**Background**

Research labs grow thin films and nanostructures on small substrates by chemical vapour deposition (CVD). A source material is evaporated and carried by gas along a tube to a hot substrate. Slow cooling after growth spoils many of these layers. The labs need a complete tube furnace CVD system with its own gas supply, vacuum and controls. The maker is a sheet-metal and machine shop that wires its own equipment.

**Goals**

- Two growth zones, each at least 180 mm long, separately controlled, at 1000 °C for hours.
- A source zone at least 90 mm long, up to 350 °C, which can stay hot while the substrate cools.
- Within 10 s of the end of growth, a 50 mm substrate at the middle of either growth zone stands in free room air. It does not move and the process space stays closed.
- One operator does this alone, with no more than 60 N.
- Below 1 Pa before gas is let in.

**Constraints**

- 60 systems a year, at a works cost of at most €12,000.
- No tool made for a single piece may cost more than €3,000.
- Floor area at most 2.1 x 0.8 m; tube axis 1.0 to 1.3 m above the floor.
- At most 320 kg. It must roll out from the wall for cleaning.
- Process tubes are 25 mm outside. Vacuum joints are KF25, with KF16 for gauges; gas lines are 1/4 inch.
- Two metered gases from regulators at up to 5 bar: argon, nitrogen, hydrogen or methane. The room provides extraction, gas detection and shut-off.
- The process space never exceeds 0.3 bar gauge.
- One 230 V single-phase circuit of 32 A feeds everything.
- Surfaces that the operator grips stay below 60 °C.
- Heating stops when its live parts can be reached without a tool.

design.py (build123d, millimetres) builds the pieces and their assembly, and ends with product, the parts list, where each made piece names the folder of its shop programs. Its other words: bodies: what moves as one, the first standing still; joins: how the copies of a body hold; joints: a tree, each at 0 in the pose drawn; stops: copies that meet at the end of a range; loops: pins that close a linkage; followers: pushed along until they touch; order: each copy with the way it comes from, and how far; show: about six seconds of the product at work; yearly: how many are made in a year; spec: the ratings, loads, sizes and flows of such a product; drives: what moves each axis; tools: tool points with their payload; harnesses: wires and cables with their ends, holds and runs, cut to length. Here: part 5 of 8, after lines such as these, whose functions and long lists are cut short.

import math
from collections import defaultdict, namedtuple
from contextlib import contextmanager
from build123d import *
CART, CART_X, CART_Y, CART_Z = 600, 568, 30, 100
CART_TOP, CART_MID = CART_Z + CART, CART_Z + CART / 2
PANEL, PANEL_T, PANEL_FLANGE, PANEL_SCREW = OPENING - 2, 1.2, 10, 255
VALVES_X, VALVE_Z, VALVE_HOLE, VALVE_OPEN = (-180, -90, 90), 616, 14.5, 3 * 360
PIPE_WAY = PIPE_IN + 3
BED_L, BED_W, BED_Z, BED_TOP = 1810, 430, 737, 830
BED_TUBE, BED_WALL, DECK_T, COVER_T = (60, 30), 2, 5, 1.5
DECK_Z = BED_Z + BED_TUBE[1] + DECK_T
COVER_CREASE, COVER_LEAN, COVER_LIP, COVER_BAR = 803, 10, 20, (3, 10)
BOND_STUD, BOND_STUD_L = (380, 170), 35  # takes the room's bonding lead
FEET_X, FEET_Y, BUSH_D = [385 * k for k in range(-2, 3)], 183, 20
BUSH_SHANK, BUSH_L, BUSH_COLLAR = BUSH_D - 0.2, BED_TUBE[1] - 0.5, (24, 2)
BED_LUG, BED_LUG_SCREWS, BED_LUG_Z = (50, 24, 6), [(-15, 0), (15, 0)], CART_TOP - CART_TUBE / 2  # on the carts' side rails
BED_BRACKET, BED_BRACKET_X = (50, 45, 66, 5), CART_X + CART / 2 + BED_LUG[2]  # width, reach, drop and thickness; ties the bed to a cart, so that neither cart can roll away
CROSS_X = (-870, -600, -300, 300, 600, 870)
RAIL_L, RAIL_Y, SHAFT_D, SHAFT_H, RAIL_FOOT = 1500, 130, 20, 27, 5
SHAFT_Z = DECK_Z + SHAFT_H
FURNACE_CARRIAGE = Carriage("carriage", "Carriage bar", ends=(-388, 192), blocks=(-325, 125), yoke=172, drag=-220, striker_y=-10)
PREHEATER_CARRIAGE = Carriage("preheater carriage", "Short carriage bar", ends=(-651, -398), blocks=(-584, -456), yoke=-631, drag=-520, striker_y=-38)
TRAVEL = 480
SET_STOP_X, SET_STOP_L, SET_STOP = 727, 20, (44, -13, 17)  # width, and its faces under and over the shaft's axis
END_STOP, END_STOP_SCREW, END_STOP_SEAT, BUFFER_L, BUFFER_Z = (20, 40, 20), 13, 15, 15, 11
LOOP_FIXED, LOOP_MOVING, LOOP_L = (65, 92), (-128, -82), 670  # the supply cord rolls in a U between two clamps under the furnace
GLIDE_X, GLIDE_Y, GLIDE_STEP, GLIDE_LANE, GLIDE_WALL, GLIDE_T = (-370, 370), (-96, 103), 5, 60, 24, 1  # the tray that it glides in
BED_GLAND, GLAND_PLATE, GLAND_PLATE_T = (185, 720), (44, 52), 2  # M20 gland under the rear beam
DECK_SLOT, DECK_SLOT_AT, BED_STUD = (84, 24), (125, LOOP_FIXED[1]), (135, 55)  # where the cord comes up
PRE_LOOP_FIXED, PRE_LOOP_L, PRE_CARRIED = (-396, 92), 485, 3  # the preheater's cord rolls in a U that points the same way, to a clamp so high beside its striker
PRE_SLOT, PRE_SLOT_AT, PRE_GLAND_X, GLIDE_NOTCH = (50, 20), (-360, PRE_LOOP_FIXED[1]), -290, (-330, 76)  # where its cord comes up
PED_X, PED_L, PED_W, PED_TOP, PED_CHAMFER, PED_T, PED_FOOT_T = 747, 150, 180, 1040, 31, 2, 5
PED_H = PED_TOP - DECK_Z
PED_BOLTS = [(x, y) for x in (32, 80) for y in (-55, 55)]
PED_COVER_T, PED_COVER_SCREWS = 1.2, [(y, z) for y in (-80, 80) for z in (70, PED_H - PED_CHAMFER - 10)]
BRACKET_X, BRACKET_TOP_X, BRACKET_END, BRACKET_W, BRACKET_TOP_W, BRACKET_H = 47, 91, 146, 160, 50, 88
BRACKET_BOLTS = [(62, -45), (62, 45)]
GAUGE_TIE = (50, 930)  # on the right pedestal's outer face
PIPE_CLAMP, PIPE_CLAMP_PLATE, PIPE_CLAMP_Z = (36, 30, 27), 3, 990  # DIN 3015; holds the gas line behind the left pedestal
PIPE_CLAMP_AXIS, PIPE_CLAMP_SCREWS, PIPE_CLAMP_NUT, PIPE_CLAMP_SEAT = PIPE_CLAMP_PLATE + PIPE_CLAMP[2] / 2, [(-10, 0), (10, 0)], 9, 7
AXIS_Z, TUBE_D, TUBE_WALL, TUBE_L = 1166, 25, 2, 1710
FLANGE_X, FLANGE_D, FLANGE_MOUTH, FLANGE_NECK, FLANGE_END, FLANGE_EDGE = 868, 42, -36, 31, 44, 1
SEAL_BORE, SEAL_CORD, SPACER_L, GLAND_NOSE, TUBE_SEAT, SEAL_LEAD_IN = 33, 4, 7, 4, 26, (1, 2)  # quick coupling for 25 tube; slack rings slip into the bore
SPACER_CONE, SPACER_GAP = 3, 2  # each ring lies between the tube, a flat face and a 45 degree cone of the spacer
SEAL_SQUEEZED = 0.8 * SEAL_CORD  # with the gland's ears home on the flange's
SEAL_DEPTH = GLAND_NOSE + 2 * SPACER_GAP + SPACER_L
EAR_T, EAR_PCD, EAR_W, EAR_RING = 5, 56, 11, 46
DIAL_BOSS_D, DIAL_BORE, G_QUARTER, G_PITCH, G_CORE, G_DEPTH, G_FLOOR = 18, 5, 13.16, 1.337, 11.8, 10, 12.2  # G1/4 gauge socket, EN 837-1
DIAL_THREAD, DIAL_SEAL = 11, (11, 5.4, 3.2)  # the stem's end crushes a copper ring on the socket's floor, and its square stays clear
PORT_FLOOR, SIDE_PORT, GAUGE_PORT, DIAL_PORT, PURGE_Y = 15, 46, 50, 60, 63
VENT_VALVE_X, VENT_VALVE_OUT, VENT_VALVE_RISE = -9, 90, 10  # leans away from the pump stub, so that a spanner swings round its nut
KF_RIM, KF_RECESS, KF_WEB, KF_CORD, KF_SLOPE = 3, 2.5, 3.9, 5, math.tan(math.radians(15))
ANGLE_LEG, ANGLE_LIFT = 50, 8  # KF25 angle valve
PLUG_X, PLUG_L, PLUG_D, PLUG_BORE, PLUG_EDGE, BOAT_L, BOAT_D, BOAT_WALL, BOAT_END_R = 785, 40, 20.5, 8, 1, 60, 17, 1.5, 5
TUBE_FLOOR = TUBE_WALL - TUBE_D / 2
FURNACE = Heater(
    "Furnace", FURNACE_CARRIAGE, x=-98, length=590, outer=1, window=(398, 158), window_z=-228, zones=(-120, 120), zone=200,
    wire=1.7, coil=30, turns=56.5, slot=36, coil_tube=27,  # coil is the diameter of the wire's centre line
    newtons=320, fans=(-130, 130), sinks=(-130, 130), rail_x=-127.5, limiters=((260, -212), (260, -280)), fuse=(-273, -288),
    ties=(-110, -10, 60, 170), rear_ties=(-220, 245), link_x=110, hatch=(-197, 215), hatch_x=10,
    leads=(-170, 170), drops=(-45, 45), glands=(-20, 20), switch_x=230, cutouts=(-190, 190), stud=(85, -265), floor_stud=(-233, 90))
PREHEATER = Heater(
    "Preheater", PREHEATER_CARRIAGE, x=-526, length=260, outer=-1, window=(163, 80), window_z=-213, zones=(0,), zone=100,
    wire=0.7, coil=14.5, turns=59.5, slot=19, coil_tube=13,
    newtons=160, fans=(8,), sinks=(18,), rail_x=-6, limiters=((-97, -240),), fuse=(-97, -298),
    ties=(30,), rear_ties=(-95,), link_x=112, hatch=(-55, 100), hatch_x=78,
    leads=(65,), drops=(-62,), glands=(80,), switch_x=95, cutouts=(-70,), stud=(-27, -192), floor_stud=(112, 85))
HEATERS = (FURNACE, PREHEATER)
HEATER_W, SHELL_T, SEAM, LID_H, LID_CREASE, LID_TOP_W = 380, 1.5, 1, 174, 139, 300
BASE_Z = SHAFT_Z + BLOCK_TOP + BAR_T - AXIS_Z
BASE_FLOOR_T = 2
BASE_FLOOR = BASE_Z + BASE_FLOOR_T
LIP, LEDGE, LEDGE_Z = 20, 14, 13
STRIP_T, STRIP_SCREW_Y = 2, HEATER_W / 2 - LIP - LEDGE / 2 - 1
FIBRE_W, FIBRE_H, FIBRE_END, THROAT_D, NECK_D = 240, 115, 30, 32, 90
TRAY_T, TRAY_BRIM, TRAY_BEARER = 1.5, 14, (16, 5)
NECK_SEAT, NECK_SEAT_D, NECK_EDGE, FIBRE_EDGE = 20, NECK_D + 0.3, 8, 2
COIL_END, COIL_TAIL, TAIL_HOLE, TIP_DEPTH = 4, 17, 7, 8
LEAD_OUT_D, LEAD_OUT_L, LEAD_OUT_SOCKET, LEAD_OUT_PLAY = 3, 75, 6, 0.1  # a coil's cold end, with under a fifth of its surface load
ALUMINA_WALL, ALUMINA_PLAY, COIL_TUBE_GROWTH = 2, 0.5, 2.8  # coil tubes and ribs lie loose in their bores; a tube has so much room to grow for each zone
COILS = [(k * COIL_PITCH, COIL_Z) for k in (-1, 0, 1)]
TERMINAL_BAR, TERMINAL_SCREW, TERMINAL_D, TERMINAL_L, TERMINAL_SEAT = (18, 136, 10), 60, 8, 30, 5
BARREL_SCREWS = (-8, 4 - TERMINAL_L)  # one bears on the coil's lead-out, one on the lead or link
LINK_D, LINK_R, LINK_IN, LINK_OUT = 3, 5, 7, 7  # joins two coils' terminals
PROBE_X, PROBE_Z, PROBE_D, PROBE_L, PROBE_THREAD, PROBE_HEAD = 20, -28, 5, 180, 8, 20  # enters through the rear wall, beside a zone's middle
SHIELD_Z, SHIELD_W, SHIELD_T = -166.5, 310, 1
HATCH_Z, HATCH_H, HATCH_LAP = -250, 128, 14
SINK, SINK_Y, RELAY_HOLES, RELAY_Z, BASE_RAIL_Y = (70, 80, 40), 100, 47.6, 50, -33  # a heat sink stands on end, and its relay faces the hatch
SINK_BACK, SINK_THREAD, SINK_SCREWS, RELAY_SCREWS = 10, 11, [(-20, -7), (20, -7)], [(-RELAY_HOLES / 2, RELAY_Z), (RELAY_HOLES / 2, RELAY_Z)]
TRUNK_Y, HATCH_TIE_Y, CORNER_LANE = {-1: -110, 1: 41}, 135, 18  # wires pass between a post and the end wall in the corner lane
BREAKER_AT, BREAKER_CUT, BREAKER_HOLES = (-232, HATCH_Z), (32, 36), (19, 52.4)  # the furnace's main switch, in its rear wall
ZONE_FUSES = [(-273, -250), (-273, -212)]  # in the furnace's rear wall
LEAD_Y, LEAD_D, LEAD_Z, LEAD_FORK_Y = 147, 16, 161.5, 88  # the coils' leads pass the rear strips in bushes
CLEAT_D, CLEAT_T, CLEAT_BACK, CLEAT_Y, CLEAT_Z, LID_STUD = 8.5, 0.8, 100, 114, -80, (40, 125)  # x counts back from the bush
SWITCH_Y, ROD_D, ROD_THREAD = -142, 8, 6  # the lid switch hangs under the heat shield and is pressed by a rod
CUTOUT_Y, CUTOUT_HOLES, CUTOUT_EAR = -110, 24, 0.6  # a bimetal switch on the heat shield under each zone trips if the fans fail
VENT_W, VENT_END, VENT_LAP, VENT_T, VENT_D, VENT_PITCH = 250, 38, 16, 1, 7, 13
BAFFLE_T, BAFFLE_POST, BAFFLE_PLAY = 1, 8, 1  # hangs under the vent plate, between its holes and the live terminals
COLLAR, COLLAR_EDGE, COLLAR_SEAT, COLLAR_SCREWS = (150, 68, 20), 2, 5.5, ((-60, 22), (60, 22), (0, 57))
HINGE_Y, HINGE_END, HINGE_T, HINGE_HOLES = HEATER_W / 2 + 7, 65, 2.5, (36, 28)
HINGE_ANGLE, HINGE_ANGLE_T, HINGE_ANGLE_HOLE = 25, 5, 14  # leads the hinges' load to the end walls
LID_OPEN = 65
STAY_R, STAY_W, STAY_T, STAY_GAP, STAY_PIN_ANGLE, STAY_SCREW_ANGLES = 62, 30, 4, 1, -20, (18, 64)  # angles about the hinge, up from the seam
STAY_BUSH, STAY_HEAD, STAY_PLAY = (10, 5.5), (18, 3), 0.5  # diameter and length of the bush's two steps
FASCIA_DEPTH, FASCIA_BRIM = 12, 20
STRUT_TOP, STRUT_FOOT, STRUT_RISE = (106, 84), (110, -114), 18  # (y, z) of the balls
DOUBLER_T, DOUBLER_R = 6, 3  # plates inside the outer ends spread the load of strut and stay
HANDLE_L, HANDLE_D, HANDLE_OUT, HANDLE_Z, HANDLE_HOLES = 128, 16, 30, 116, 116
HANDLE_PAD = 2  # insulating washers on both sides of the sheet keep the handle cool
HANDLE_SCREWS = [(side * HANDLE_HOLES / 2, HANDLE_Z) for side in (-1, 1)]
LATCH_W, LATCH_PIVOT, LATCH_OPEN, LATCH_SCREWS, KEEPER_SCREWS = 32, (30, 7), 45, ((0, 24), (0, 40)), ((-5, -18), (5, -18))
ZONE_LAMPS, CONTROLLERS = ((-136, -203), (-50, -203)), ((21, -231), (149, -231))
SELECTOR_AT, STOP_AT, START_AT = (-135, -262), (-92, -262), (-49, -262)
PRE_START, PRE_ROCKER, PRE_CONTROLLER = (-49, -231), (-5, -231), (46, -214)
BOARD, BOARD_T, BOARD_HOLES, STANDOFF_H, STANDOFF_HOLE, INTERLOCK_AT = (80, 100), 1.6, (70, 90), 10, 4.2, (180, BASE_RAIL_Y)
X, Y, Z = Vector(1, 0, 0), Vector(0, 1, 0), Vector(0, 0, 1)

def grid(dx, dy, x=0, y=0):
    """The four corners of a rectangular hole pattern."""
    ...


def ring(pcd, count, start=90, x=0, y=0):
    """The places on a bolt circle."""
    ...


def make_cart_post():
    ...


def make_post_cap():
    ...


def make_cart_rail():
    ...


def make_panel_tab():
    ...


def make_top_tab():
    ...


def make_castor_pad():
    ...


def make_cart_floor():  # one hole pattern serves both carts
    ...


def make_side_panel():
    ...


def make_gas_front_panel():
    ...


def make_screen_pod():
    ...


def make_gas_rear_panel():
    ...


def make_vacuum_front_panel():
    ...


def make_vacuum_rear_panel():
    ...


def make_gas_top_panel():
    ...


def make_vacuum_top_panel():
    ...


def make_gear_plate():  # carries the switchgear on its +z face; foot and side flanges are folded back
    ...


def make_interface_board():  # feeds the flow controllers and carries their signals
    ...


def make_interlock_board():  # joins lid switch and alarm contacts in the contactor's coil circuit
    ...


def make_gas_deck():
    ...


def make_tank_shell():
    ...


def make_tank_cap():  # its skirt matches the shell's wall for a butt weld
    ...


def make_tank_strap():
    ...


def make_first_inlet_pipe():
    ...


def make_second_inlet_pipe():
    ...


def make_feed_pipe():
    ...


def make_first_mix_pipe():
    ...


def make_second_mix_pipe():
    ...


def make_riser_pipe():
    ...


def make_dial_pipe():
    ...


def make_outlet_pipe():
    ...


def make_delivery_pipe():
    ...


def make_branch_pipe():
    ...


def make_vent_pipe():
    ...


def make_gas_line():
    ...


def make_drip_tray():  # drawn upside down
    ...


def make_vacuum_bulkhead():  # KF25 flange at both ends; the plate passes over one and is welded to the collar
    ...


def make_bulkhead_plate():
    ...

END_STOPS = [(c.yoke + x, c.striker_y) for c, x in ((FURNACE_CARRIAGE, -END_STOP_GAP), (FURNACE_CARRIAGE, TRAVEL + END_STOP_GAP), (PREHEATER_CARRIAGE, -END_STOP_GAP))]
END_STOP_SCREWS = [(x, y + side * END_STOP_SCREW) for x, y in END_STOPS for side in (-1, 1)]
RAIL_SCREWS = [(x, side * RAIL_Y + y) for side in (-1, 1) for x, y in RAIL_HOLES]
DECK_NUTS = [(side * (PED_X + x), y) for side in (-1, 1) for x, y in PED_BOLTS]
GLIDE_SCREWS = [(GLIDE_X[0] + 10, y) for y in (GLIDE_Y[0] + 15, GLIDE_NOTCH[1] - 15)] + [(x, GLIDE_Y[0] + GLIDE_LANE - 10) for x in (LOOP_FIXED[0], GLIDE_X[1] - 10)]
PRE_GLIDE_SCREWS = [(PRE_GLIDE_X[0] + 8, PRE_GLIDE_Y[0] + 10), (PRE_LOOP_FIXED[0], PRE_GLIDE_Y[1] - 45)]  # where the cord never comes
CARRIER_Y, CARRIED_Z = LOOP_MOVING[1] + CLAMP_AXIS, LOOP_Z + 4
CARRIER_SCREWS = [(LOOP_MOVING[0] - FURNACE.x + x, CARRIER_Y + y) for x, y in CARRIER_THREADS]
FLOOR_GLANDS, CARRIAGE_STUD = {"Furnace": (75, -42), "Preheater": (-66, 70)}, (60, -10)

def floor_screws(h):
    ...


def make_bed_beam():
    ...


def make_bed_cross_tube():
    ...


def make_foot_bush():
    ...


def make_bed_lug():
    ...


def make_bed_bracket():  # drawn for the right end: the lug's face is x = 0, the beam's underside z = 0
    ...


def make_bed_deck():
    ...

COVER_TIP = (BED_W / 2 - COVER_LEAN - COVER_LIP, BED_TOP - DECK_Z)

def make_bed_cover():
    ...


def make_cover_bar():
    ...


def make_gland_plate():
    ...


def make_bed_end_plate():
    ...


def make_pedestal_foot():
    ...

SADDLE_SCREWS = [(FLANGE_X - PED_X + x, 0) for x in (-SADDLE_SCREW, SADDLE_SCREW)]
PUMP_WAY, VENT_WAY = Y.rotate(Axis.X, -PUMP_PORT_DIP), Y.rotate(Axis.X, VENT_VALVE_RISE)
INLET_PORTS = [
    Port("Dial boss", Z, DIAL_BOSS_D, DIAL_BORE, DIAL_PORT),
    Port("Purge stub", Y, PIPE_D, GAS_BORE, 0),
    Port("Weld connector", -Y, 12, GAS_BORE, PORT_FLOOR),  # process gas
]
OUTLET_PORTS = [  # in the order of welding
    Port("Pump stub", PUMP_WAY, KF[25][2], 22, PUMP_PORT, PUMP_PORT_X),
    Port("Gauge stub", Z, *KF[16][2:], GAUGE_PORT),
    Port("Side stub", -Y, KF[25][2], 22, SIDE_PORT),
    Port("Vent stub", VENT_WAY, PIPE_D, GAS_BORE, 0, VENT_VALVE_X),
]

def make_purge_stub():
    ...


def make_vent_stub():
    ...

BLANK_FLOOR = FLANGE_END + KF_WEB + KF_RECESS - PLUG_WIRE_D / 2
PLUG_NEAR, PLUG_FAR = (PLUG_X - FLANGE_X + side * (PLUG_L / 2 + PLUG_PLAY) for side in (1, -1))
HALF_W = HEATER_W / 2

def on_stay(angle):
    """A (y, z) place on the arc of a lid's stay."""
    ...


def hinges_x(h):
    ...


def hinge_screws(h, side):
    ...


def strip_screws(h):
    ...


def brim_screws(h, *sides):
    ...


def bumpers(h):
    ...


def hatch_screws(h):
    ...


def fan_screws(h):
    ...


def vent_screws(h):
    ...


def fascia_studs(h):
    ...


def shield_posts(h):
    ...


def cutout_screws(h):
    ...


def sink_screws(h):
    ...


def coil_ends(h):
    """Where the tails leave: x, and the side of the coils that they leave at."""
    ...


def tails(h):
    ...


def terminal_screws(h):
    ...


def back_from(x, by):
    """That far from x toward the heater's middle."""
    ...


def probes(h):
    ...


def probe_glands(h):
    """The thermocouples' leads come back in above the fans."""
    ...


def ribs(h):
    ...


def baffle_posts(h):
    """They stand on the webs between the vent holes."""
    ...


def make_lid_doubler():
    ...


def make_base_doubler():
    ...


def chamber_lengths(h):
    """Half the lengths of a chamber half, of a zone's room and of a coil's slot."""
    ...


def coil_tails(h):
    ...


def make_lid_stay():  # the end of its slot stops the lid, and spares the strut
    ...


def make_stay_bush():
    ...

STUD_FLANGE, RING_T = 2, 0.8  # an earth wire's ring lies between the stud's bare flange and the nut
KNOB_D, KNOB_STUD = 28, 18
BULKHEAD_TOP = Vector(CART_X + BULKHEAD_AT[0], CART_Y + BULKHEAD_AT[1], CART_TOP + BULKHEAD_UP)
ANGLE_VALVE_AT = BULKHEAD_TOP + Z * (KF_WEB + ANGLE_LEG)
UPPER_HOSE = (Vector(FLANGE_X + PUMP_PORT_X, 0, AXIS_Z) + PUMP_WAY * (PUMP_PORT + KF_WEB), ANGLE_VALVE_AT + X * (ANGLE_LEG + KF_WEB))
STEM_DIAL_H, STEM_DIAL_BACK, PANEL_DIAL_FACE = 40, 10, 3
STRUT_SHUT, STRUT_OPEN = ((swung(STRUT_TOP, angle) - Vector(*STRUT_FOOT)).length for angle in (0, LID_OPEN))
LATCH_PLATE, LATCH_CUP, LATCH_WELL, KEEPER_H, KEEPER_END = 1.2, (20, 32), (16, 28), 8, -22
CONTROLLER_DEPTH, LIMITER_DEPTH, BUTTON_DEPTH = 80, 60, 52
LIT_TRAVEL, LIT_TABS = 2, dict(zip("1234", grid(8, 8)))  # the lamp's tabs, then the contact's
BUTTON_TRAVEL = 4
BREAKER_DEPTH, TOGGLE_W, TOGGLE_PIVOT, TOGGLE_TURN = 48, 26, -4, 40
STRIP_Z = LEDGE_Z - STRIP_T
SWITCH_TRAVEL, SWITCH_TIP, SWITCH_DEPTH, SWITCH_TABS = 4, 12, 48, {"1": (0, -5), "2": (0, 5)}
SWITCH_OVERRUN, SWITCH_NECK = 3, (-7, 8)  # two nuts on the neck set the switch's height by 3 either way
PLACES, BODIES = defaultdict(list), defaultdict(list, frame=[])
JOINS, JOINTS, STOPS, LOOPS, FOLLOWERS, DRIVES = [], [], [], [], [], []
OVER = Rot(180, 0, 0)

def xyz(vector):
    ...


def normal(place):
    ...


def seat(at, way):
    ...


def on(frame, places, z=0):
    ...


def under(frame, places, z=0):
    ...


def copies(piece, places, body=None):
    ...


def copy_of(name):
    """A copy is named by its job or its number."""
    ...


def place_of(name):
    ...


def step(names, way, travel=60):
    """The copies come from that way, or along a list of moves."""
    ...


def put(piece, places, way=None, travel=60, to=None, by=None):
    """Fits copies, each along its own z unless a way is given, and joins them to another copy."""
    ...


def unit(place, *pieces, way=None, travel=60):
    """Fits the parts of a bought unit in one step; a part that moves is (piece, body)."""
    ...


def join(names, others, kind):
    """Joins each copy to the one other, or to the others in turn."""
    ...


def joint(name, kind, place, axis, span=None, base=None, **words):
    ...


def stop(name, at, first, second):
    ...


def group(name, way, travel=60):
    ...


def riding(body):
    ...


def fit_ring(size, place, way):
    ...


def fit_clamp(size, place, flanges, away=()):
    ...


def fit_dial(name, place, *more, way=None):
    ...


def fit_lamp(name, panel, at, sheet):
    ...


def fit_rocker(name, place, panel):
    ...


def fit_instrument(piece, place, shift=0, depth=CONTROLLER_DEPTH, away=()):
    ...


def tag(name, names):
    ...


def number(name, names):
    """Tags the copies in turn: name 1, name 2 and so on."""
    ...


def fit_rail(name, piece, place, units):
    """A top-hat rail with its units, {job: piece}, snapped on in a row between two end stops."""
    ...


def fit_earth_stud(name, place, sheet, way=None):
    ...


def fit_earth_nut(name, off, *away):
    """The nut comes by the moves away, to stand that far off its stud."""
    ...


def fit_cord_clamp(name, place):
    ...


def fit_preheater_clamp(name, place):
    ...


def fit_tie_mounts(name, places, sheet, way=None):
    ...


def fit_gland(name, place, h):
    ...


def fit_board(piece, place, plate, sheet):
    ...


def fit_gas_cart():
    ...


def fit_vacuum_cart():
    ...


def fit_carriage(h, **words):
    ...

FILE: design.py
def fit_bed():
    deck, middle = Pos(0, 0, DECK_Z), Pos(0, 0, BED_Z + BED_TUBE[1] / 2)
    feet = [(x, side * FEET_Y) for side in (-1, 1) for x in FEET_X]
    glands = [seat((x, FEET_Y + BED_TUBE[0] / 2 + GLAND_PLATE_T, BED_GLAND[1]), Y) for x in (BED_GLAND[0], PRE_GLAND_X)]
    with group("bed", Z, 100):
        beams = put("Bed beam", on(middle, [(0, -FEET_Y), (0, FEET_Y)]))
        cross = put("Bed cross tube", [middle * Pos(x, 0) * Rot(0, 0, 90) for x in CROSS_X], to=beams[:1], by="weld")
        join(cross, beams[1:], "weld")
        put("Foot bush", on(Pos(), feet, BED_Z), -Z, to=beams, by="weld")
        put("Bed bracket", [Pos(side * BED_BRACKET_X, y, BED_Z) * Rot(0, 0, 90 - 90 * side) for y in (-FEET_Y, FEET_Y) for side in (-1, 1)], -Z, to=beams, by="weld")
        with group("deck", Z):
            plate = put("Bed deck", deck * Pos(0, 0, -DECK_T))
            put("Weld nut M8", under(deck, DECK_NUTS, -DECK_T), to=plate, by="weld")
        sides = [deck * Rot(0, 0, 180), deck]
        covers = put("Bed cover", sides)
        join(beams + covers, plate, "weld")
        put("Cover bar", [side * Pos(0, COVER_TIP[0] + COVER_BAR[0] / 2, COVER_TIP[1] - COVER_T - COVER_BAR[1] / 2) for side in sides], X, BED_L, covers, "weld")
        fit_earth_stud("bed stud", deck * Pos(*BED_STUD), plate)
        put("Bonding stud", deck * Pos(*BOND_STUD), to=plate, by="weld")
        put("Flange nut", deck * Pos(*BOND_STUD, STUD_FLANGE))
        put("Gland plate", glands, to=beams[1:], by="weld")
        put("Bed end plate", [deck * Rot(0, 0, turn) * seat(X * (BED_L / 2 - COVER_T), X) for turn in (0, 180)], to=plate, by="weld")
        for h, place in zip(HEATERS, glands):
            fit_gland(f"{h.name.lower()} bed gland", place, h)
        put("Deck grommet", deck * Pos(*DECK_SLOT_AT))
        put("Small deck grommet", deck * Pos(*PRE_SLOT_AT))
        put("Foot lock nut", under(Pos(), feet, BED_Z - BUSH_COLLAR[1]))
        for x, y in feet:
            base = unit(Pos(x, y, CART_TOP), "Levelling foot base", "Levelling foot stem", way=-Z)[:1]
            if x:
                join(base, ["Gas top panel-1" if x < 0 else "Vacuum top panel-1"], "rests")
    legs = [seat((side * (BED_BRACKET_X + BED_BRACKET[3]), y, BED_LUG_Z), X * side) for side in (-1, 1) for y in (-FEET_Y, FEET_Y)]
    put("Washer M6", [place for leg in legs for place in on(leg, BED_LUG_SCREWS)], travel=20)
    put("Socket screw M6x12", [place for leg in legs for place in on(leg, BED_LUG_SCREWS, 1.6)], travel=20)
    for y in (-RAIL_Y, RAIL_Y):
        rail = copies("Rail support", deck * Pos(0, y)) + copies("Rail shaft", deck * Pos(0, y))
        blocks = [name for h in HEATERS for name in copies("Ball block", on(Pos(0, y, SHAFT_Z), [(x, 0) for x in h.carriage.blocks]), h.carriage.body)]
        step(rail + blocks, Z, 80)
    put("Socket screw M5x10", on(deck, RAIL_SCREWS, RAIL_FOOT), travel=10)
    for name in ENDS:
        fit_pedestal(name)
    fit_tie_mounts("gauge", [seat((PED_X + PED_L, *GAUGE_TIE), X) * Rot(0, 0, 90)], ["Pedestal shell-2"])
    collar = Pos(SET_STOP_X, RAIL_Y, SHAFT_Z)
    with riding("set stop"):
        put("Set stop", collar, [X * 45, Z * 80])
        with riding("stop knob"):
            _, stud = unit(collar * seat(Y * -SHAFT_D / 2, -Y), "Stop knob", "Stop knob stud", travel=20)
        joint("stop knob", "screw", collar, -Y, [0, 360 * ((SET_STOP[0] - SHAFT_D) / 2 + 1)], pitch=1, comes_out=True)
    free = [FURNACE_CARRIAGE.ends[1] + SET_STOP_L / 2, PED_X - KNOB_D / 2]  # from the cross bar to the pedestal
    joint("set stop", "slide", collar, X, [x - SET_STOP_X for x in free], after={"stop knob": 360}, holds_by=[stud, "Rail shaft-2"])
    put("End stop", on(deck, END_STOPS))
    put("Socket screw M5x20", on(deck, END_STOP_SCREWS, END_STOP_SEAT))
    buffers = put("End buffer", [seat((x + side * END_STOP[0] / 2, y, DECK_Z + BUFFER_Z), X * side) for (x, y), side in zip(END_STOPS, (1, -1, 1))], travel=20)
    put("Cord tray", deck)
    put("Preheater cord tray", deck)
    put("Pan screw M4x6", on(deck, GLIDE_SCREWS + PRE_GLIDE_SCREWS, GLIDE_T))
    fit_cord_clamp("fixed clamp", deck * Pos(*LOOP_FIXED, GLIDE_T) * Rot(0, 0, -90))
    fit_preheater_clamp("preheater fixed clamp", deck * Pos(*PRE_LOOP_FIXED, GLIDE_T) * Rot(0, 0, -90))
    fit_carriage(FURNACE)
    fit_carriage(PREHEATER, after={FURNACE_CARRIAGE.body: TRAVEL})  # it can follow as far as the furnace has gone
    stop(FURNACE_CARRIAGE.body, 0, "Striker-1", buffers[0])
    stop(FURNACE_CARRIAGE.body, TRAVEL, "Striker-1", buffers[1])
    stop(PREHEATER_CARRIAGE.body, 0, "Striker-2", buffers[2])
    stop(PREHEATER_CARRIAGE.body, TRAVEL, "Carriage buffer-1", "Carriage bar-1")


def fit_element(h, name, place):
    """A coil with both lead-outs welded on."""
    up = normal(place)
    with group(name, up, 160):
        coil = put(f"{h.name} coil", place)
        put(f"{h.name} lead-out", on(place, coil_tails(h), LEAD_OUT_SOCKET - COIL_TAIL), -up, to=coil, by="weld")


def fit_chamber_half(h, frame, lower):
    """Tray, fibre, strips, coils and terminals, built aside and let into the base or the lid. Gives the left and the right end board."""
    half, up, floor = "lower" if lower else "upper", normal(frame), -FIBRE_H - TRAY_T
    name, strips, leads = f"{h.name.lower()} {half}", frame * Pos(0, 0, -STRIP_Z), [x * up.Z for x in h.leads]
    ends = [frame * Pos(x, side * h.coil / 2, floor) * Rot(0, 0, 90 - 90 * side) for x, side in coil_ends(h)]
    with group(f"{name} chamber", up, 180):
        tray = put(f"{h.name} tray", frame)
        if lower:
            bearers = on(frame, [(x, 0) for x, _ in shield_posts(h)[::2]], floor - TRAY_BEARER[1] / 2)
            put("Tray bearer", [place * Rot(0, 0, 90) for place in bearers], -up, to=tray, by="weld")
            cleats = [frame * Plane((back_from(x, CLEAT_BACK), FIBRE_W / 2 + TRAY_T, CLEAT_Z), x_dir=Z, z_dir=Y).location for x in leads]
        else:
            cleats = under(frame, [(x, CLEAT_Y) for x in leads], floor)
        number(f"{name} cleat", put("Lead cleat", cleats, to=tray, by="weld"))
        with group(f"{name} lining", up, 160):  # nothing in it is cemented, so a coil can be changed
            fibre, lying = put(f"{h.name} {half} chamber", frame), Pos(0, 0, -ALUMINA_PLAY / 2) * frame
            for k, place in enumerate([frame * Pos(x, y, z) for x in h.zones for y, z in COILS], 1):
                fit_element(h, f"{name} element {k}", place)
            put(f"{h.name} coil tube", [lying * Pos(0, y, z) for y, z in COILS], X, h.length, fibre, "rests")
            put("Coil rib", [lying * Pos(x, 0, z) * Rot(0, 0, 90) for x, z in ribs(h)], Y, FIBRE_W, fibre, "rests")
        boards = put("Chamber end", [frame * Rot(0, 0, 90 - 90 * side * up.Z) * Pos(chamber_lengths(h)[0], 0) for side in (-1, 1)], up, 130)
        bars = put("Terminal bar", ends, -up)
        put("Tapping screw 3.5x16", under(frame, terminal_screws(h), floor - TERMINAL_BAR[2]))
        barrels = put("Coil terminal", on(frame, tails(h), floor - TERMINAL_SEAT), -up, to=bars, by="glue")
        with group(f"{name} front strip", up):
            front = put(f"{h.name} front strip", frame * Pos(0, 0, -LEDGE_Z))
            if lower:
                put("Rod guide", under(frame, [(h.switch_x, SWITCH_Y)], -LEDGE_Z), to=front, by="weld")
            else:
                put("Lid pin", on(strips, [(-h.switch_x, SWITCH_Y)]), to=front, by="weld")
        rear = put(f"{h.name} rear strip", frame * Pos(0, 0, -LEDGE_Z))
        put("Tapping screw 3.5x9.5", on(strips, brim_screws(h, -1, 1)))
        put("Lead bush", on(strips, [(x, LEAD_Y) for x in leads]), to=rear, by="glue")
        if len(leads) == 1:
            put("Blind bush", on(strips, [(-leads[0], LEAD_Y)]), to=rear, by="glue")
        tag(f"{name} link", put("Coil link", [end * Pos(0, 0, -TERMINAL_SEAT - TERMINAL_L) for end in ends], -up))
        put("Terminal screw", [place_of(barrel) * seat((LINK_D / 2 + 4, 0, z), X) for barrel in number(f"{name} terminal", barrels) for z in BARREL_SCREWS], travel=10)
    put("Tapping screw 3.5x9.5", on(strips, [(x, side * STRIP_SCREW_Y) for x in strip_screws(h) for side in (-1, 1)]))
    return boards


def fit_hinge_angle(h, up, sheet):
    """Stitch-welded inside the rear of a lid or a base, with its free leg away from the seam."""
    heel = (h.x, HALF_W - SHELL_T, AXIS_Z + up * (HINGE_HOLES[1] + HINGE_ANGLE_HOLE))
    return put(f"{h.name} hinge angle", Plane(heel, x_dir=X * up, z_dir=Z * -up).location, X, h.length, sheet, "weld")


def fit_outer_end(piece, end, up):
    """An outer end with the collar's clinch nuts and the doubler for strut and stay; end is its outer face."""
    inward = -normal(end)
    inside = end.position + inward * SHELL_T
    with group(piece.lower(), -inward):
        wall = put(piece, Pos(end.position))
        put("Clinch nut M5", [seat(inside + Vector(0, y, up * z), inward) for y, z in COLLAR_SCREWS], to=wall, by="press")
        put("Lid doubler" if up > 0 else "Base doubler", Pos(inside + inward * DOUBLER_T / 2) * Plane.YZ.offset(-DOUBLER_T / 2).location, inward, to=wall, by="weld")
    return wall


def fit_collar(end, up):
    face = Plane(end.position, x_dir=Y * (up * normal(end).X), z_dir=normal(end)).location
    put("Collar half", face)
    put("Socket screw M5x20", on(face, COLLAR_SCREWS, COLLAR[2] - COLLAR_SEAT))


def heater_faces(h):
    """Origin, front, rear (read from the front), outer end and inner end."""
    origin = Pos(h.x, 0, AXIS_Z)
    ends = [origin * seat(X * (side * h.length / 2), X * side) for side in (h.outer, -h.outer)]
    return origin, origin * seat(Y * -HALF_W, -Y), origin * seat(Y * HALF_W, -Y), *ends


def fit_controls(h, panel):
    plate, owner = put(f"{h.name} fascia", panel), h.name.lower()
    fit_earth_stud(f"{owner} fascia stud", under(panel, [h.stud], -SHELL_T), plate)
    if h is PREHEATER:
        tag("preheater controller 1", fit_instrument("Preheat controller", panel * Pos(*PRE_CONTROLLER)))
        place = panel * Pos(*PRE_START)
        body, cap = tag("preheater start", unit(place, "Lit button body", ("Lit button cap", "preheater start")))
        put("Lit button nut", place * Pos(0, 0, -SHELL_T), Y)
        joint("preheater start", "slide", place, Y, [0, LIT_TRAVEL], holds_by=[cap, body])  # it springs back
        fit_rocker("preheater switch", panel * Pos(*PRE_ROCKER) * Rot(0, 0, 90), plate)
        return
    for k, (controller, lamp) in enumerate(zip(CONTROLLERS, ZONE_LAMPS), 1):
        tag(f"furnace controller {k}", fit_instrument("Zone controller", panel * Pos(*controller)))
        fit_lamp(f"furnace lamp {k}", panel, lamp, SHELL_T)
    for piece, part, at in (("Selector", "knob", SELECTOR_AT), ("Stop button", "cap", STOP_AT), ("Start button", "cap", START_AT)):
        name, place = piece.lower(), panel * Pos(*at)
        body, moving = tag(f"furnace {name}", unit(place, f"{piece} body", (f"{piece} {part}", name)))
        put(f"{piece} nut", place * Pos(0, 0, -SHELL_T), Y)
        joint(name, "hinge" if part == "knob" else "slide", place, Y, [-90, 0] if part == "knob" else [0, BUTTON_TRAVEL], holds_by=[moving, body])  # the buttons spring back


ABOVE = [Z * 400]  # the way into an open base


def fit_rear_units(h, rear):
    """What is switched, reset or changed from outside, and the glands of the thermocouples' leads."""
    name, inside, thicker = h.name.lower(), [Y * -55, *ABOVE], Pos(0, 0, PANEL_T - SHELL_T)
    glands = under(rear, probe_glands(h))
    number(f"{name} probe gland", put("Gauge gland", glands))
    put("Gauge gland nut", [place * thicker for place in glands], inside)
    switch, control, *zones = under(rear, [BREAKER_AT, h.fuse, *ZONE_FUSES])
    from_the_corner = [Y * -55, X * 30, *ABOVE]
    if h is PREHEATER:
        tag("preheater fuse", put("Preheater fuse", control))
        put("Preheater fuse nut", control * thicker, from_the_corner)
        return
    number("furnace fuse", put("Zone fuse", zones))
    put("Zone fuse nut", zones, from_the_corner)
    tag("furnace control fuse", put("Panel fuse", control))
    put("Panel fuse nut", control * thicker, from_the_corner)
    case, toggle = tag("furnace breaker", unit(switch, "Breaker", ("Breaker toggle", "main switch"), way=[Y * -25, X * 30, *inside]))
    put("Pan screw M3x6", on(switch, grid(*BREAKER_HOLES)))
    joint("main switch", "hinge", switch * Pos(0, 0, TOGGLE_PIVOT), -X, [0, TOGGLE_TURN], holds_by=[toggle, case])

def fit_base(h, units):
    name = h.name.lower()
    origin, front, rear, outer, inner = heater_faces(h)
    floor, past_the_lip = origin * Pos(0, 0, BASE_FLOOR), X * -math.copysign(LIP, h.floor_stud[0])
    with group(f"{name} base", Z, 100):
        plate = put(f"{h.name} floor", origin * Pos(0, 0, BASE_Z))
        walls = put(f"{h.name} front wall", origin, -Y) + put(f"{h.name} rear wall", origin, Y)
        angle = fit_hinge_angle(h, -1, walls[1:])
        ends = fit_outer_end(f"{h.name} outer wall", outer, -1) + put(f"{h.name} inner wall", Pos(inner.position), normal(inner))
        join(walls + ends, plate, "weld")
        join((walls + angle) * 2, ends, "weld")
        put("Weld stud", under(front, fascia_studs(h), -SHELL_T), [Y * 60, Z * 400], to=walls[:1], by="weld")
        fit_earth_stud(f"{name} floor stud", floor * Pos(*h.floor_stud), plate, [Z * 200, past_the_lip, *ABOVE])
        if h is FURNACE:
            fit_earth_stud("carriage stud", under(floor, [CARRIAGE_STUD], -BASE_FLOOR_T), plate)
        tag(f"{name} bumper", put("Lid bumper", on(origin, bumpers(h), -SEAM), to=walls[:1], by="snap"))
        keeper = put("Latch keeper", front)
        put("Pan screw M3x6", under(front, KEEPER_SCREWS, -SHELL_T), [Y * 60, Z * 100])
        if h is FURNACE:
            put("Cord carrier", Pos(LOOP_MOVING[0], CARRIER_Y, AXIS_Z + BASE_Z), -Z)
            put("Pan screw M4x6", on(floor, CARRIER_SCREWS))
            fit_cord_clamp("moving clamp", Plane((LOOP_MOVING[0], CARRIER_Y, CARRIED_Z), x_dir=Z, z_dir=-Y).location)
            fit_board("Interlock board", floor * Pos(*INTERLOCK_AT) * Rot(0, 0, 90), plate, BASE_FLOOR_T)
        fit_gland(f"{name} gland", floor * Pos(*FLOOR_GLANDS[h.name]), h)
        fit_rear_units(h, rear)
        put("Shield post", on(floor, shield_posts(h)))
        put("Pan screw M5x10", under(floor, shield_posts(h), -BASE_FLOOR_T))
        put("Heat sink", on(floor, [(x, SINK_Y) for x in h.sinks]), ABOVE)
        put("Pan screw M4x10", under(floor, sink_screws(h), -BASE_FLOOR_T))
        for side, trunk in ((-1, "front"), (1, "rear")):
            fit_tie_mounts(f"{name} {trunk}", on(floor, [(x, TRUNK_Y[side]) for x in h.ties]), plate, ABOVE)
        fit_tie_mounts(f"{name} mains", on(floor, [(x, TRUNK_Y[1]) for x in h.rear_ties]), plate, ABOVE)
        for across, at in (("link", (h.link_x, BASE_RAIL_Y)), ("hatch", (h.hatch_x, HATCH_TIE_Y))):
            fit_tie_mounts(f"{name} {across}", [floor * Pos(*at) * Rot(0, 0, 90)], plate, ABOVE)
    put("Socket screw M6x12", on(floor, floor_screws(h)))
    with group(f"{name} controls", [Y * 60, Z * 360]):
        fit_controls(h, front * Pos(0, 0, -FASCIA_DEPTH))
    put("Flange nut", under(front, fascia_studs(h), -2 * SHELL_T), [Y * 105, Z * 400])
    fit_rail(name, "Short DIN rail", floor * Pos(h.rail_x, BASE_RAIL_Y), units)
    for k, place in enumerate(under(rear, h.limiters), 1):  # read, set and reset from outside: 1250 C and, in the preheater, 450 C
        tag(f"{name} limiter {k}", fit_instrument("Temperature limiter", place * Rot(0, 0, 180), depth=LIMITER_DEPTH, away=[-past_the_lip * 1.5, *ABOVE]))
    relays = [floor * Plane((x, SINK_Y, RELAY_Z), x_dir=Z * (x - drop), z_dir=Y).location for x, drop in zip(h.sinks, h.drops)]  # load screws toward the zone's leads
    number(f"{name} relay", put("Solid state relay", relays, Y, 100))
    put("Pan screw M4x10", [floor * seat((x + dx, SINK_Y + 3, z), Y) for x in h.sinks for dx, z in RELAY_SCREWS])
    fit_earth_nut(f"{name} floor stud", 200, past_the_lip, *ABOVE)
    fit_earth_nut(f"{name} fascia stud", 105, *ABOVE)
    switch, pressed = origin * Pos(h.switch_x, SWITCH_Y, SHIELD_Z), f"{name} lid switch"
    with group(f"{name} shield", Z, 240):
        put(f"{h.name} heat shield", origin * Pos(0, 0, SHIELD_Z))
        with group(pressed, -Z):
            tag(pressed, unit(switch, "Lid switch", ("Lid switch plunger", pressed)))
            put("Lid switch nut", under(switch, [(0, 0)], -SHIELD_T), Z)
        put("Lid switch nut", switch)
        number(f"{name} cut-out", put("Thermal cut-out", on(origin, [(x, CUTOUT_Y) for x in h.cutouts], SHIELD_Z - SHIELD_T), -Z))
        put("Tapping screw 2.9x9.5", under(origin, cutout_screws(h), SHIELD_Z - SHIELD_T - CUTOUT_EAR))
    put("Tray spacer", on(origin, shield_posts(h), SHIELD_Z))
    boards = fit_chamber_half(h, origin, lower=True)
    number(f"{name} probe", put("Thermocouple", on(rear, probes(h)), Y, PROBE_L + 10))
    with riding(pressed):
        rod, = put("Switch rod", switch * Pos(0, 0, SWITCH_TIP), Z, 170)
    joint(pressed, "slide", switch, Z, [-SWITCH_OVERRUN, SWITCH_TRAVEL])
    FOLLOWERS.append({"joint": pressed, "between": [rod, f"Lid pin-{len(PLACES['Switch rod'])}"], "toward": 1})
    fit_collar(outer, -1)
    return boards, keeper[0]


def close_heater(h):
    """Once the leads are in: the lid's earth nut, the vent plate with its baffle, and the hatch with its fans."""
    name = h.name.lower()
    origin, _, rear, *_ = heater_faces(h)
    with riding(f"{name} lid"):
        fit_earth_nut(f"{name} lid stud", 90, Z * 100)
        with group(f"{name} vent", Z):
            plate, top = put(f"{h.name} vent plate", origin * Pos(0, 0, LID_H)), LID_H + VENT_T
            put("Baffle post", under(origin, baffle_posts(h), top), to=plate, by="press")
            put(f"{h.name} baffle", origin * Pos(0, 0, top - BAFFLE_POST - BAFFLE_T), -Z)
            put("Pan screw M3x6", under(origin, baffle_posts(h), top - BAFFLE_POST - BAFFLE_T))
        put("Serrated tapping screw", on(origin, vent_screws(h), LID_H + VENT_T))  # the teeth cut through the paint and earth the plate
    with group(f"{name} hatch", Y):
        cover = put(f"{h.name} hatch", rear * Pos(0, 0, -SHELL_T))
        fit_earth_stud(f"{name} hatch stud", rear * Pos(h.hatch_x + 3, HATCH_Z + 20), cover)
        fit_earth_nut(f"{name} hatch stud", 15)
        for k, place in enumerate(on(rear, [(x, HATCH_Z) for x in h.fans]), 1):
            fan = f"{name} fan {k}"
            DRIVES.append({"joint": fan, "by": tag(fan, unit(place, "Fan frame", ("Fan rotor", fan))), "rated": 0.02, "peak": 0.03, "speed": 15600})
            joint(fan, "hinge", place, Y)
        put("Serrated screw M4x8", under(rear, fan_screws(h), -SHELL_T))
    put("Tapping screw 3.5x9.5", under(rear, hatch_screws(h), -SHELL_T))


def neck_place(h, side):
    return Pos(h.x, 0, AXIS_Z) * Rot(0, 0, 90 - 90 * side) * Pos(chamber_lengths(h)[0], 0)


def fit_stay(lid, end):
    """The stay stands off the lid's end on two washers; its bush is screwed to the base. The screws go in with threadlocker, as do the strut's studs."""
    out = normal(end)

    def seats(angles, rise):
        return [seat(end.position + Vector(0, *on_stay(angle)) + out * rise, out) for angle in angles]

    with riding(lid):
        put("Washer M5", seats(STAY_SCREW_ANGLES, 0))
        stay = put("Lid stay", Pos(end.position + out * (STAY_GAP + STAY_T / 2)) * Plane.YZ.offset(-STAY_T / 2).location, out)
        put("Pan screw M5x12", seats(STAY_SCREW_ANGLES, STAY_GAP + STAY_T))
    stop(lid, LID_OPEN, *stay, *put("Stay bush", seats([STAY_PIN_ANGLE], 0)))
    put("Countersunk screw M5x16", seats([STAY_PIN_ANGLE], STAY_BUSH[1] + STAY_HEAD[1]))


def fit_lid(h, keeper):
    name = h.name.lower()
    lid, latch, strut, rod = (f"{name} {part}" for part in ("lid", "latch", "strut", "strut rod"))
    origin, front, rear, outer, inner = heater_faces(h)
    with riding(lid), group(lid, Z, 100):
        shell = put(f"{h.name} lid shell", origin)
        put("Clinch nut M3", under(front, LATCH_SCREWS, -SHELL_T), [Y * 60, Z * -200], to=shell, by="press")
        angle = fit_hinge_angle(h, 1, shell)
        ends = fit_outer_end(f"{h.name} lid outer end", outer, 1) + put("Lid inner end", Pos(inner.position) * Rot(0, 0, 90 + 90 * h.outer), normal(inner))
        join(ends * 2, shell + angle, "weld")
        fit_earth_stud(f"{name} lid stud", rear * Pos(back_from(h.leads[0], LID_STUD[0]), LID_STUD[1], SHELL_T), shell, [Y * -60, Z * -200])
        put("Insulating washer", on(front, HANDLE_SCREWS))
        put("Lid handle", front * Pos(0, HANDLE_Z, HANDLE_PAD))
        put("Insulating washer", under(front, HANDLE_SCREWS, -SHELL_T), [Y * 60, Z * -200])
        put("Pan screw M5x12", under(front, HANDLE_SCREWS, -SHELL_T - HANDLE_PAD), [Y * 60, Z * -200])
        boards = fit_chamber_half(h, origin * Rot(0, 180, 0), lower=False)
        fit_collar(outer, 1)
        if h is FURNACE:
            put("Neck half", neck_place(h, h.outer) * OVER, to=boards[1:], by="glue")
    for x in hinges_x(h):
        tag(f"{name} hinge", unit(origin * Pos(x, HINGE_Y), "Hinge base leaf", ("Hinge lid leaf", lid), way=Y))
    put("Pan screw M5x10", under(rear, hinge_screws(h, -1), -HINGE_T))
    with riding(lid):
        put("Pan screw M5x10", under(rear, hinge_screws(h, 1), -HINGE_T))
        base, hasp = unit(front, "Latch base", ("Latch hasp", latch))
        put("Pan screw M3x6", on(front, LATCH_SCREWS, LATCH_PLATE))
        put("Latch cap", front, to=[base], by="press")
    fit_stay(lid, outer)
    top, foot = (outer.position + normal(outer) * STRUT_RISE + Vector(0, *ball) for ball in (STRUT_TOP, STRUT_FOOT))
    line = Plane(top, x_dir=foot - top, z_dir=normal(outer)).location
    parts = copies(f"{h.name} strut tube", line, strut) + copies(f"{h.name} strut rod", line, rod)
    step(parts + copies(f"{h.name} strut stud", line, lid) + copies(f"{h.name} strut stud", line * Pos(STRUT_SHUT, 0)), normal(outer), 20)
    joint(lid, "hinge", origin * Pos(0, HINGE_Y), -X, [0, LID_OPEN], after={latch: LATCH_OPEN}, holds_by=parts)
    joint(latch, "hinge", front * Pos(0, *LATCH_PIVOT), -X, [0, LATCH_OPEN], lid, holds_by=[hasp, keeper])
    joint(strut, "hinge", line, X, base=lid)  # both ends are balls, which turn in one plane here
    joint(rod, "slide", line, Plane(line).x_dir, [0, round(STRUT_OPEN - STRUT_SHUT, 2)], strut)
    LOOPS.append({"between": [rod, h.carriage.body], "at": xyz(foot), "axis": xyz(X)})
    stop(lid, 0, shell[0], copy_of(f"{name} bumper"))
    stop(latch, 0, hasp, keeper)
    stop(latch, LATCH_OPEN, hasp, base)


def fit_heaters():
    """Both bases; then the tube is laid in with its three sleeves on it, and the lids go over it."""
    block, contactor = "Distribution block", "Heater contactor"
    with riding(PREHEATER_CARRIAGE.body):
        small, small_keeper = fit_base(PREHEATER, {"contactor": contactor, "L": block, "N": block, "PE": block})
    with riding(FURNACE_CARRIAGE.body):
        large, large_keeper = fit_base(FURNACE, {"PE": block, "L": block, "N": block, "contactor": contactor})
        put("Neck half", neck_place(FURNACE, 1), to=large[1:], by="glue")
    with group("tube", Z, 120):
        tube = put("Process tube", seat(Z * AXIS_Z, X))
        for piece, h, side, seats in (("Bridge sleeve", FURNACE, -1, [large[0], "Furnace inner wall-1"]),
                                      ("Bridge sleeve", PREHEATER, 1, [small[1], "Preheater inner wall-1"]),
                                      ("Neck sleeve", PREHEATER, -1, [small[0], "Collar half-1"])):
            with riding(h.carriage.body):
                join(put(piece, Pos(0, 0, (NECK_D - NECK_SEAT_D) / 2) * neck_place(h, side), -X, TUBE_L / 2) * 2, seats, "rests")
    for h, keeper in ((PREHEATER, small_keeper), (FURNACE, large_keeper)):
        with riding(h.carriage.body):
            fit_lid(h, keeper)
            close_heater(h)
    with riding(FURNACE_CARRIAGE.body):
        fit_earth_nut("carriage stud", 30, Y * 30, X * 400)
    fit_earth_nut("bed stud", 12, X * 300)
    return tube


ENDS = {"left": Rot(0, 0, 180), "right": Rot()}


def fit_pedestal(name):
    foot = ENDS[name] * Pos(PED_X, 0, DECK_Z)
    top, out = foot * Pos(0, 0, PED_H), Plane(foot).x_dir
    way = [Z * 40, out * -120, Z * 400]
    with group(f"{name} pedestal", Z, 80):
        shell = put("Pedestal shell", foot)
        put("Clinch nut M3", on(foot * Plane.YZ.location, PED_COVER_SCREWS, PED_COVER_T + PED_T), [out * 20, Z * PED_H], to=shell, by="press")
        put("Pedestal foot", foot, -Z, to=shell, by="weld")
        cap = put("Pedestal cap", foot, to=shell, by="weld")
        if name == "left":
            put("Pipe clamp plate", seat((-FLANGE_X, PED_W / 2, PIPE_CLAMP_Z), Y), to=shell, by="weld")
        put("Clinch nut M6", under(top, BRACKET_BOLTS, -PED_T), [Z * -60, out * -120], to=cap, by="press")
    put("Washer M8", on(foot, PED_BOLTS, PED_FOOT_T), way)
    put("Bolt M8x20", on(foot, PED_BOLTS, PED_FOOT_T + 1.6), way)
    put("Pedestal cover", foot, -out, 20)
    put("Pan screw M3x6", under(foot * Plane.YZ.location, PED_COVER_SCREWS), travel=15)
    with group(f"{name} bracket", Z):
        back = put("Bracket back", top)
        put("Bracket hood", top, to=back, by="weld")
    put("Washer M6", on(top, BRACKET_BOLTS, PED_T), travel=15)
    put("Socket screw M6x12", on(top, BRACKET_BOLTS, PED_T + 1.6), travel=15)


def fit_flange(name, tube):
    """Gland, rings and the welded flange go over the tube's end; a blank shuts the flange."""
    axis = ENDS[name] * Pos(FLANGE_X, 0, AXIS_Z)
    out = Plane(axis).x_dir
    gland = axis * Pos(FLANGE_MOUTH, 0) * Rot(180 * (name == "left"), 0, 0)
    mouth = gland * Plane.YZ.location
    put("Seal gland", gland, out, 80)
    seal = put("Tube O-ring", mouth * Pos(0, 0, GLAND_NOSE + SEAL_SQUEEZED / 2), to=tube, by="press")
    put("Seal spacer", mouth * Pos(0, 0, GLAND_NOSE + SPACER_GAP))
    put("Tube O-ring", mouth * Pos(0, 0, SEAL_DEPTH - SEAL_SQUEEZED / 2), to=tube, by="press")
    with group(f"{name} flange", out):
        body = put("Inlet flange" if name == "left" else "Outlet flange", axis)
        for port in INLET_PORTS if name == "left" else OUTLET_PORTS:
            put(port.piece, axis * seat(X * port.x + port.way * port.reach, port.way), to=body, by="weld")
        put("Flange saddle", axis * ENDS[name], -Z, to=body, by="weld")  # its relief to the rear, once the ports are welded all round and leak-tested
    join(seal, body, "press")
    put("Socket screw M4x12", under(mouth, ring(EAR_PCD, 3, 0), -EAR_T), travel=20)
    bracket = ENDS[name] * Pos(PED_X, 0, PED_TOP + BRACKET_H - PED_T)
    way = [Z * -30, out * -130, Y * -300]
    put("Washer M6", under(bracket, SADDLE_SCREWS), way)
    put("Socket screw M6x12", under(bracket, SADDLE_SCREWS, -1.6), way)
    port = axis * Plane.YZ.offset(FLANGE_END + KF_WEB / 2).location * Rot(0, 0, 15 if name == "left" else -50)
    fit_ring(25, port, out)
    with group(f"{name} plug", out, BLANK_FLOOR - PLUG_FAR + 10):
        blank = put("KF25 blank", port * Pos(0, 0, KF_WEB / 2) * OVER)
        put("Plug wire", axis, -out, to=blank, by="weld")
        put("Tube plug", axis * seat((PLUG_X - FLANGE_X, 0, TUBE_FLOOR + PLUG_D / 2), X), [Z * 5, out * -60], to=tube, by="rests")
    fit_clamp(25, port, body + blank)


def fit_blank(place, flange):
    fit_ring(25, place, normal(place))
    fit_clamp(25, place, flange + put("KF25 blank", place * Pos(0, 0, KF_WEB / 2) * OVER, normal(place)))


def fit_flange_valve(name, place, turn, stub):
    handle = place * Rot(0, 0, turn)
    body, stem, bar = copies("Purge valve body", place) + copies("Purge valve stem", handle, name) + copies("Purge valve bar", handle, name)
    step([body, stem, bar], [Plane(place).x_dir * -PIPE_WAY, Z * 60])
    join([stub], [body], "crimp")  # a double ferrule
    join([bar], [stem], "press")  # a set screw holds it on the stem's flat
    joint(name, "screw", place, normal(place), [0, VALVE_OPEN], pitch=0.75, holds_by=[stem, body])


def fit_tube_ends(tube):
    for x in (PREHEATER.x, FURNACE.x + FURNACE.zones[0]):
        put("Sample boat", Pos(x, 0, AXIS_Z + TUBE_FLOOR + BOAT_D / 2), X, TUBE_L, tube, "rests")
    for name in ENDS:
        fit_flange(name, tube)
    left, right = Pos(-FLANGE_X, 0, AXIS_Z), Pos(FLANGE_X, 0, AXIS_Z)
    socket = left * Pos(0, 0, DIAL_PORT - G_FLOOR)
    put("Dial seal", socket)
    fit_dial("Flange dial", socket * Pos(0, 0, DIAL_SEAL[2] + DIAL_THREAD + STEM_DIAL_H) * seat(Y * -STEM_DIAL_BACK, -Y), "stem", way=Z)
    fit_flange_valve("purge valve", left * Pos(0, -PURGE_Y) * Rot(0, 0, 90), 90, "Purge stub-1")
    clamp = place_of("Pipe clamp plate-1") * Pos(0, 0, PIPE_CLAMP_AXIS)
    halves = put("Pipe clamp half", clamp * OVER, Y)
    line = put("Gas line", Pos(-CART_X, CART_Y), Y, PIPE_WAY, ["Weld connector-5"], "crimp")  # a double ferrule at each end
    join(line, ["Bulkhead union-3"], "crimp")
    join(halves + put("Pipe clamp half", clamp), line, "clamp")
    put("Socket screw M6x20", on(clamp, PIPE_CLAMP_SCREWS, PIPE_CLAMP_SEAT))
    fit_blank(right * seat(Y * -(SIDE_PORT + KF_WEB / 2), -Y) * Rot(0, 0, 13), ["Side stub-1"])
    head = right * Pos(0, 0, GAUGE_PORT + KF_WEB / 2) * Rot(0, 0, 200)
    fit_ring(16, head, Z)
    fit_clamp(16, head, ["Gauge stub-1"] + unit(head * Pos(0, 0, KF_WEB / 2), "Gauge head", "Gauge head plug")[:1])
    fit_flange_valve("vent valve", right * Rot(VENT_VALVE_RISE, 0, 0) * Pos(VENT_VALVE_X, VENT_VALVE_OUT) * Rot(0, 0, -90), -40, "Vent stub-1")
    stand, upper, lower = Pos(BULKHEAD_TOP + Z * KF_WEB / 2) * Rot(0, 0, 90), seat(UPPER_HOSE[0] - PUMP_WAY * KF_WEB / 2, PUMP_WAY) * Rot(0, 0, 60), seat(UPPER_HOSE[1] - X * KF_WEB / 2, X)
    fit_ring(25, stand, Z)
    body, spindle = unit(Pos(ANGLE_VALVE_AT), "Angle valve body", ("Angle valve spindle", "angle valve"))  # its wheel stands over the bed's cover, at the right end
    joint("angle valve", "screw", Pos(ANGLE_VALVE_AT), Z, [0, 180 * ANGLE_LIFT], pitch=2, holds_by=[spindle, body])
    fit_clamp(25, stand, [body, "Vacuum bulkhead-1"])
    fit_ring(25, upper, PUMP_WAY)
    fit_ring(25, lower, X)
    hose = put("Upper vacuum hose", Pos(UPPER_HOSE[0]), (X + PUMP_WAY).normalized())
    fit_clamp(25, upper, hose + ["Pump stub-1"])
    fit_clamp(25, lower, hose + [body])


def placed(piece, shape):
    return [place * shape for place in PLACES[piece]]


fit_gas_cart()
fit_vacuum_cart()
fit_bed()
fit_tube_ends(fit_heaters())

if __name__ == "__main__":
    assembly = Compound(children=[
        *placed("Cart post", make_cart_post()),  # Cart post
        *placed("Cart rail", make_cart_rail()),  # Cart rail
        *placed("Post cap", make_post_cap()),  # Post cap
        *placed("Panel tab", make_panel_tab()),  # Panel tab
        *placed("Top tab", make_top_tab()),  # Top tab
        *placed("Castor pad", make_castor_pad()),  # Castor pad
        *placed("Cart floor", make_cart_floor()),  # Cart floor
        *placed("Side panel", make_side_panel()),  # Side panel
        *placed("Gas front panel", make_gas_front_panel()),  # Gas front panel
        *placed("Screen pod", make_screen_pod()),  # Screen pod
        *placed("Gas rear panel", make_gas_rear_panel()),  # Gas rear panel
        *placed("Gas top panel", make_gas_top_panel()),  # Gas top panel
        *placed("Vacuum front panel", make_vacuum_front_panel()),  # Vacuum front panel
        *placed("Vacuum rear panel", make_vacuum_rear_panel()),  # Vacuum rear panel
        *placed("Vacuum top panel", make_vacuum_top_panel()),  # Vacuum top panel
        *placed("Gear plate", make_gear_plate()),  # Gear plate
        *placed("Gas deck", make_gas_deck()),  # Gas deck
        *placed("Interface board", make_interface_board()),  # Interface board
        *placed("Interlock board", make_interlock_board()),  # Interlock board
        *placed("Tank shell", make_tank_shell()),  # Tank shell
        *placed("Tank cap", make_tank_cap()),  # Tank cap
        *placed("First inlet pipe", make_first_inlet_pipe()),  # First inlet pipe
        *placed("Second inlet pipe", make_second_inlet_pipe()),  # Second inlet pipe
        *placed("Feed pipe", make_feed_pipe()),  # Feed pipe
        *placed("First mix pipe", make_first_mix_pipe()),  # First mix pipe
        *placed("Second mix pipe", make_second_mix_pipe()),  # Second mix pipe
        *placed("Riser pipe", make_riser_pipe()),  # Riser pipe
        *placed("Dial pipe", make_dial_pipe()),  # Dial pipe
        *placed("Outlet pipe", make_outlet_pipe()),  # Outlet pipe
        *placed("Delivery pipe", make_delivery_pipe()),  # Delivery pipe
        *placed("Gas line", make_gas_line()),  # Gas line
        *placed("Vent pipe", make_vent_pipe()),  # Vent pipe
        *placed("Branch pipe", make_branch_pipe()),  # Branch pipe
        *placed("Purge stub", make_purge_stub()),  # Purge stub
        *placed("Vent stub", make_vent_stub()),  # Vent stub
        *placed("Tank strap", make_tank_strap()),  # Tank strap
        *placed("Drip tray", make_drip_tray()),  # Drip tray
        *placed("Stay bush", make_stay_bush()),  # Stay bush
        *placed("Lid doubler", make_lid_doubler()),  # Lid doubler
        *placed("Base doubler", make_base_doubler()),  # Base doubler
        *placed("Lid stay", make_lid_stay()),  # Lid stay
        *placed("Vacuum bulkhead", make_vacuum_bulkhead()),  # Vacuum bulkhead
        *placed("Bulkhead plate", make_bulkhead_plate()),  # Bulkhead plate
        *placed("Bed beam", make_bed_beam()),  # Bed beam
        *placed("Bed cross tube", make_bed_cross_tube()),  # Bed cross tube
        *placed("Bed deck", make_bed_deck()),  # Bed deck
        *placed("Pedestal foot", make_pedestal_foot()),  # Pedestal foot
        *placed("Foot bush", make_foot_bush()),  # Foot bush
        *placed("Bed lug", make_bed_lug()),  # Bed lug
        *placed("Bed bracket", make_bed_bracket()),  # Bed bracket
        *placed("Bed cover", make_bed_cover()),  # Bed cover
        *placed("Gland plate", make_gland_plate()),  # Gland plate
        *placed("Cover bar", make_cover_bar()),  # Cover bar
        *placed("Bed end plate", make_bed_end_plate()),  # Bed end plate
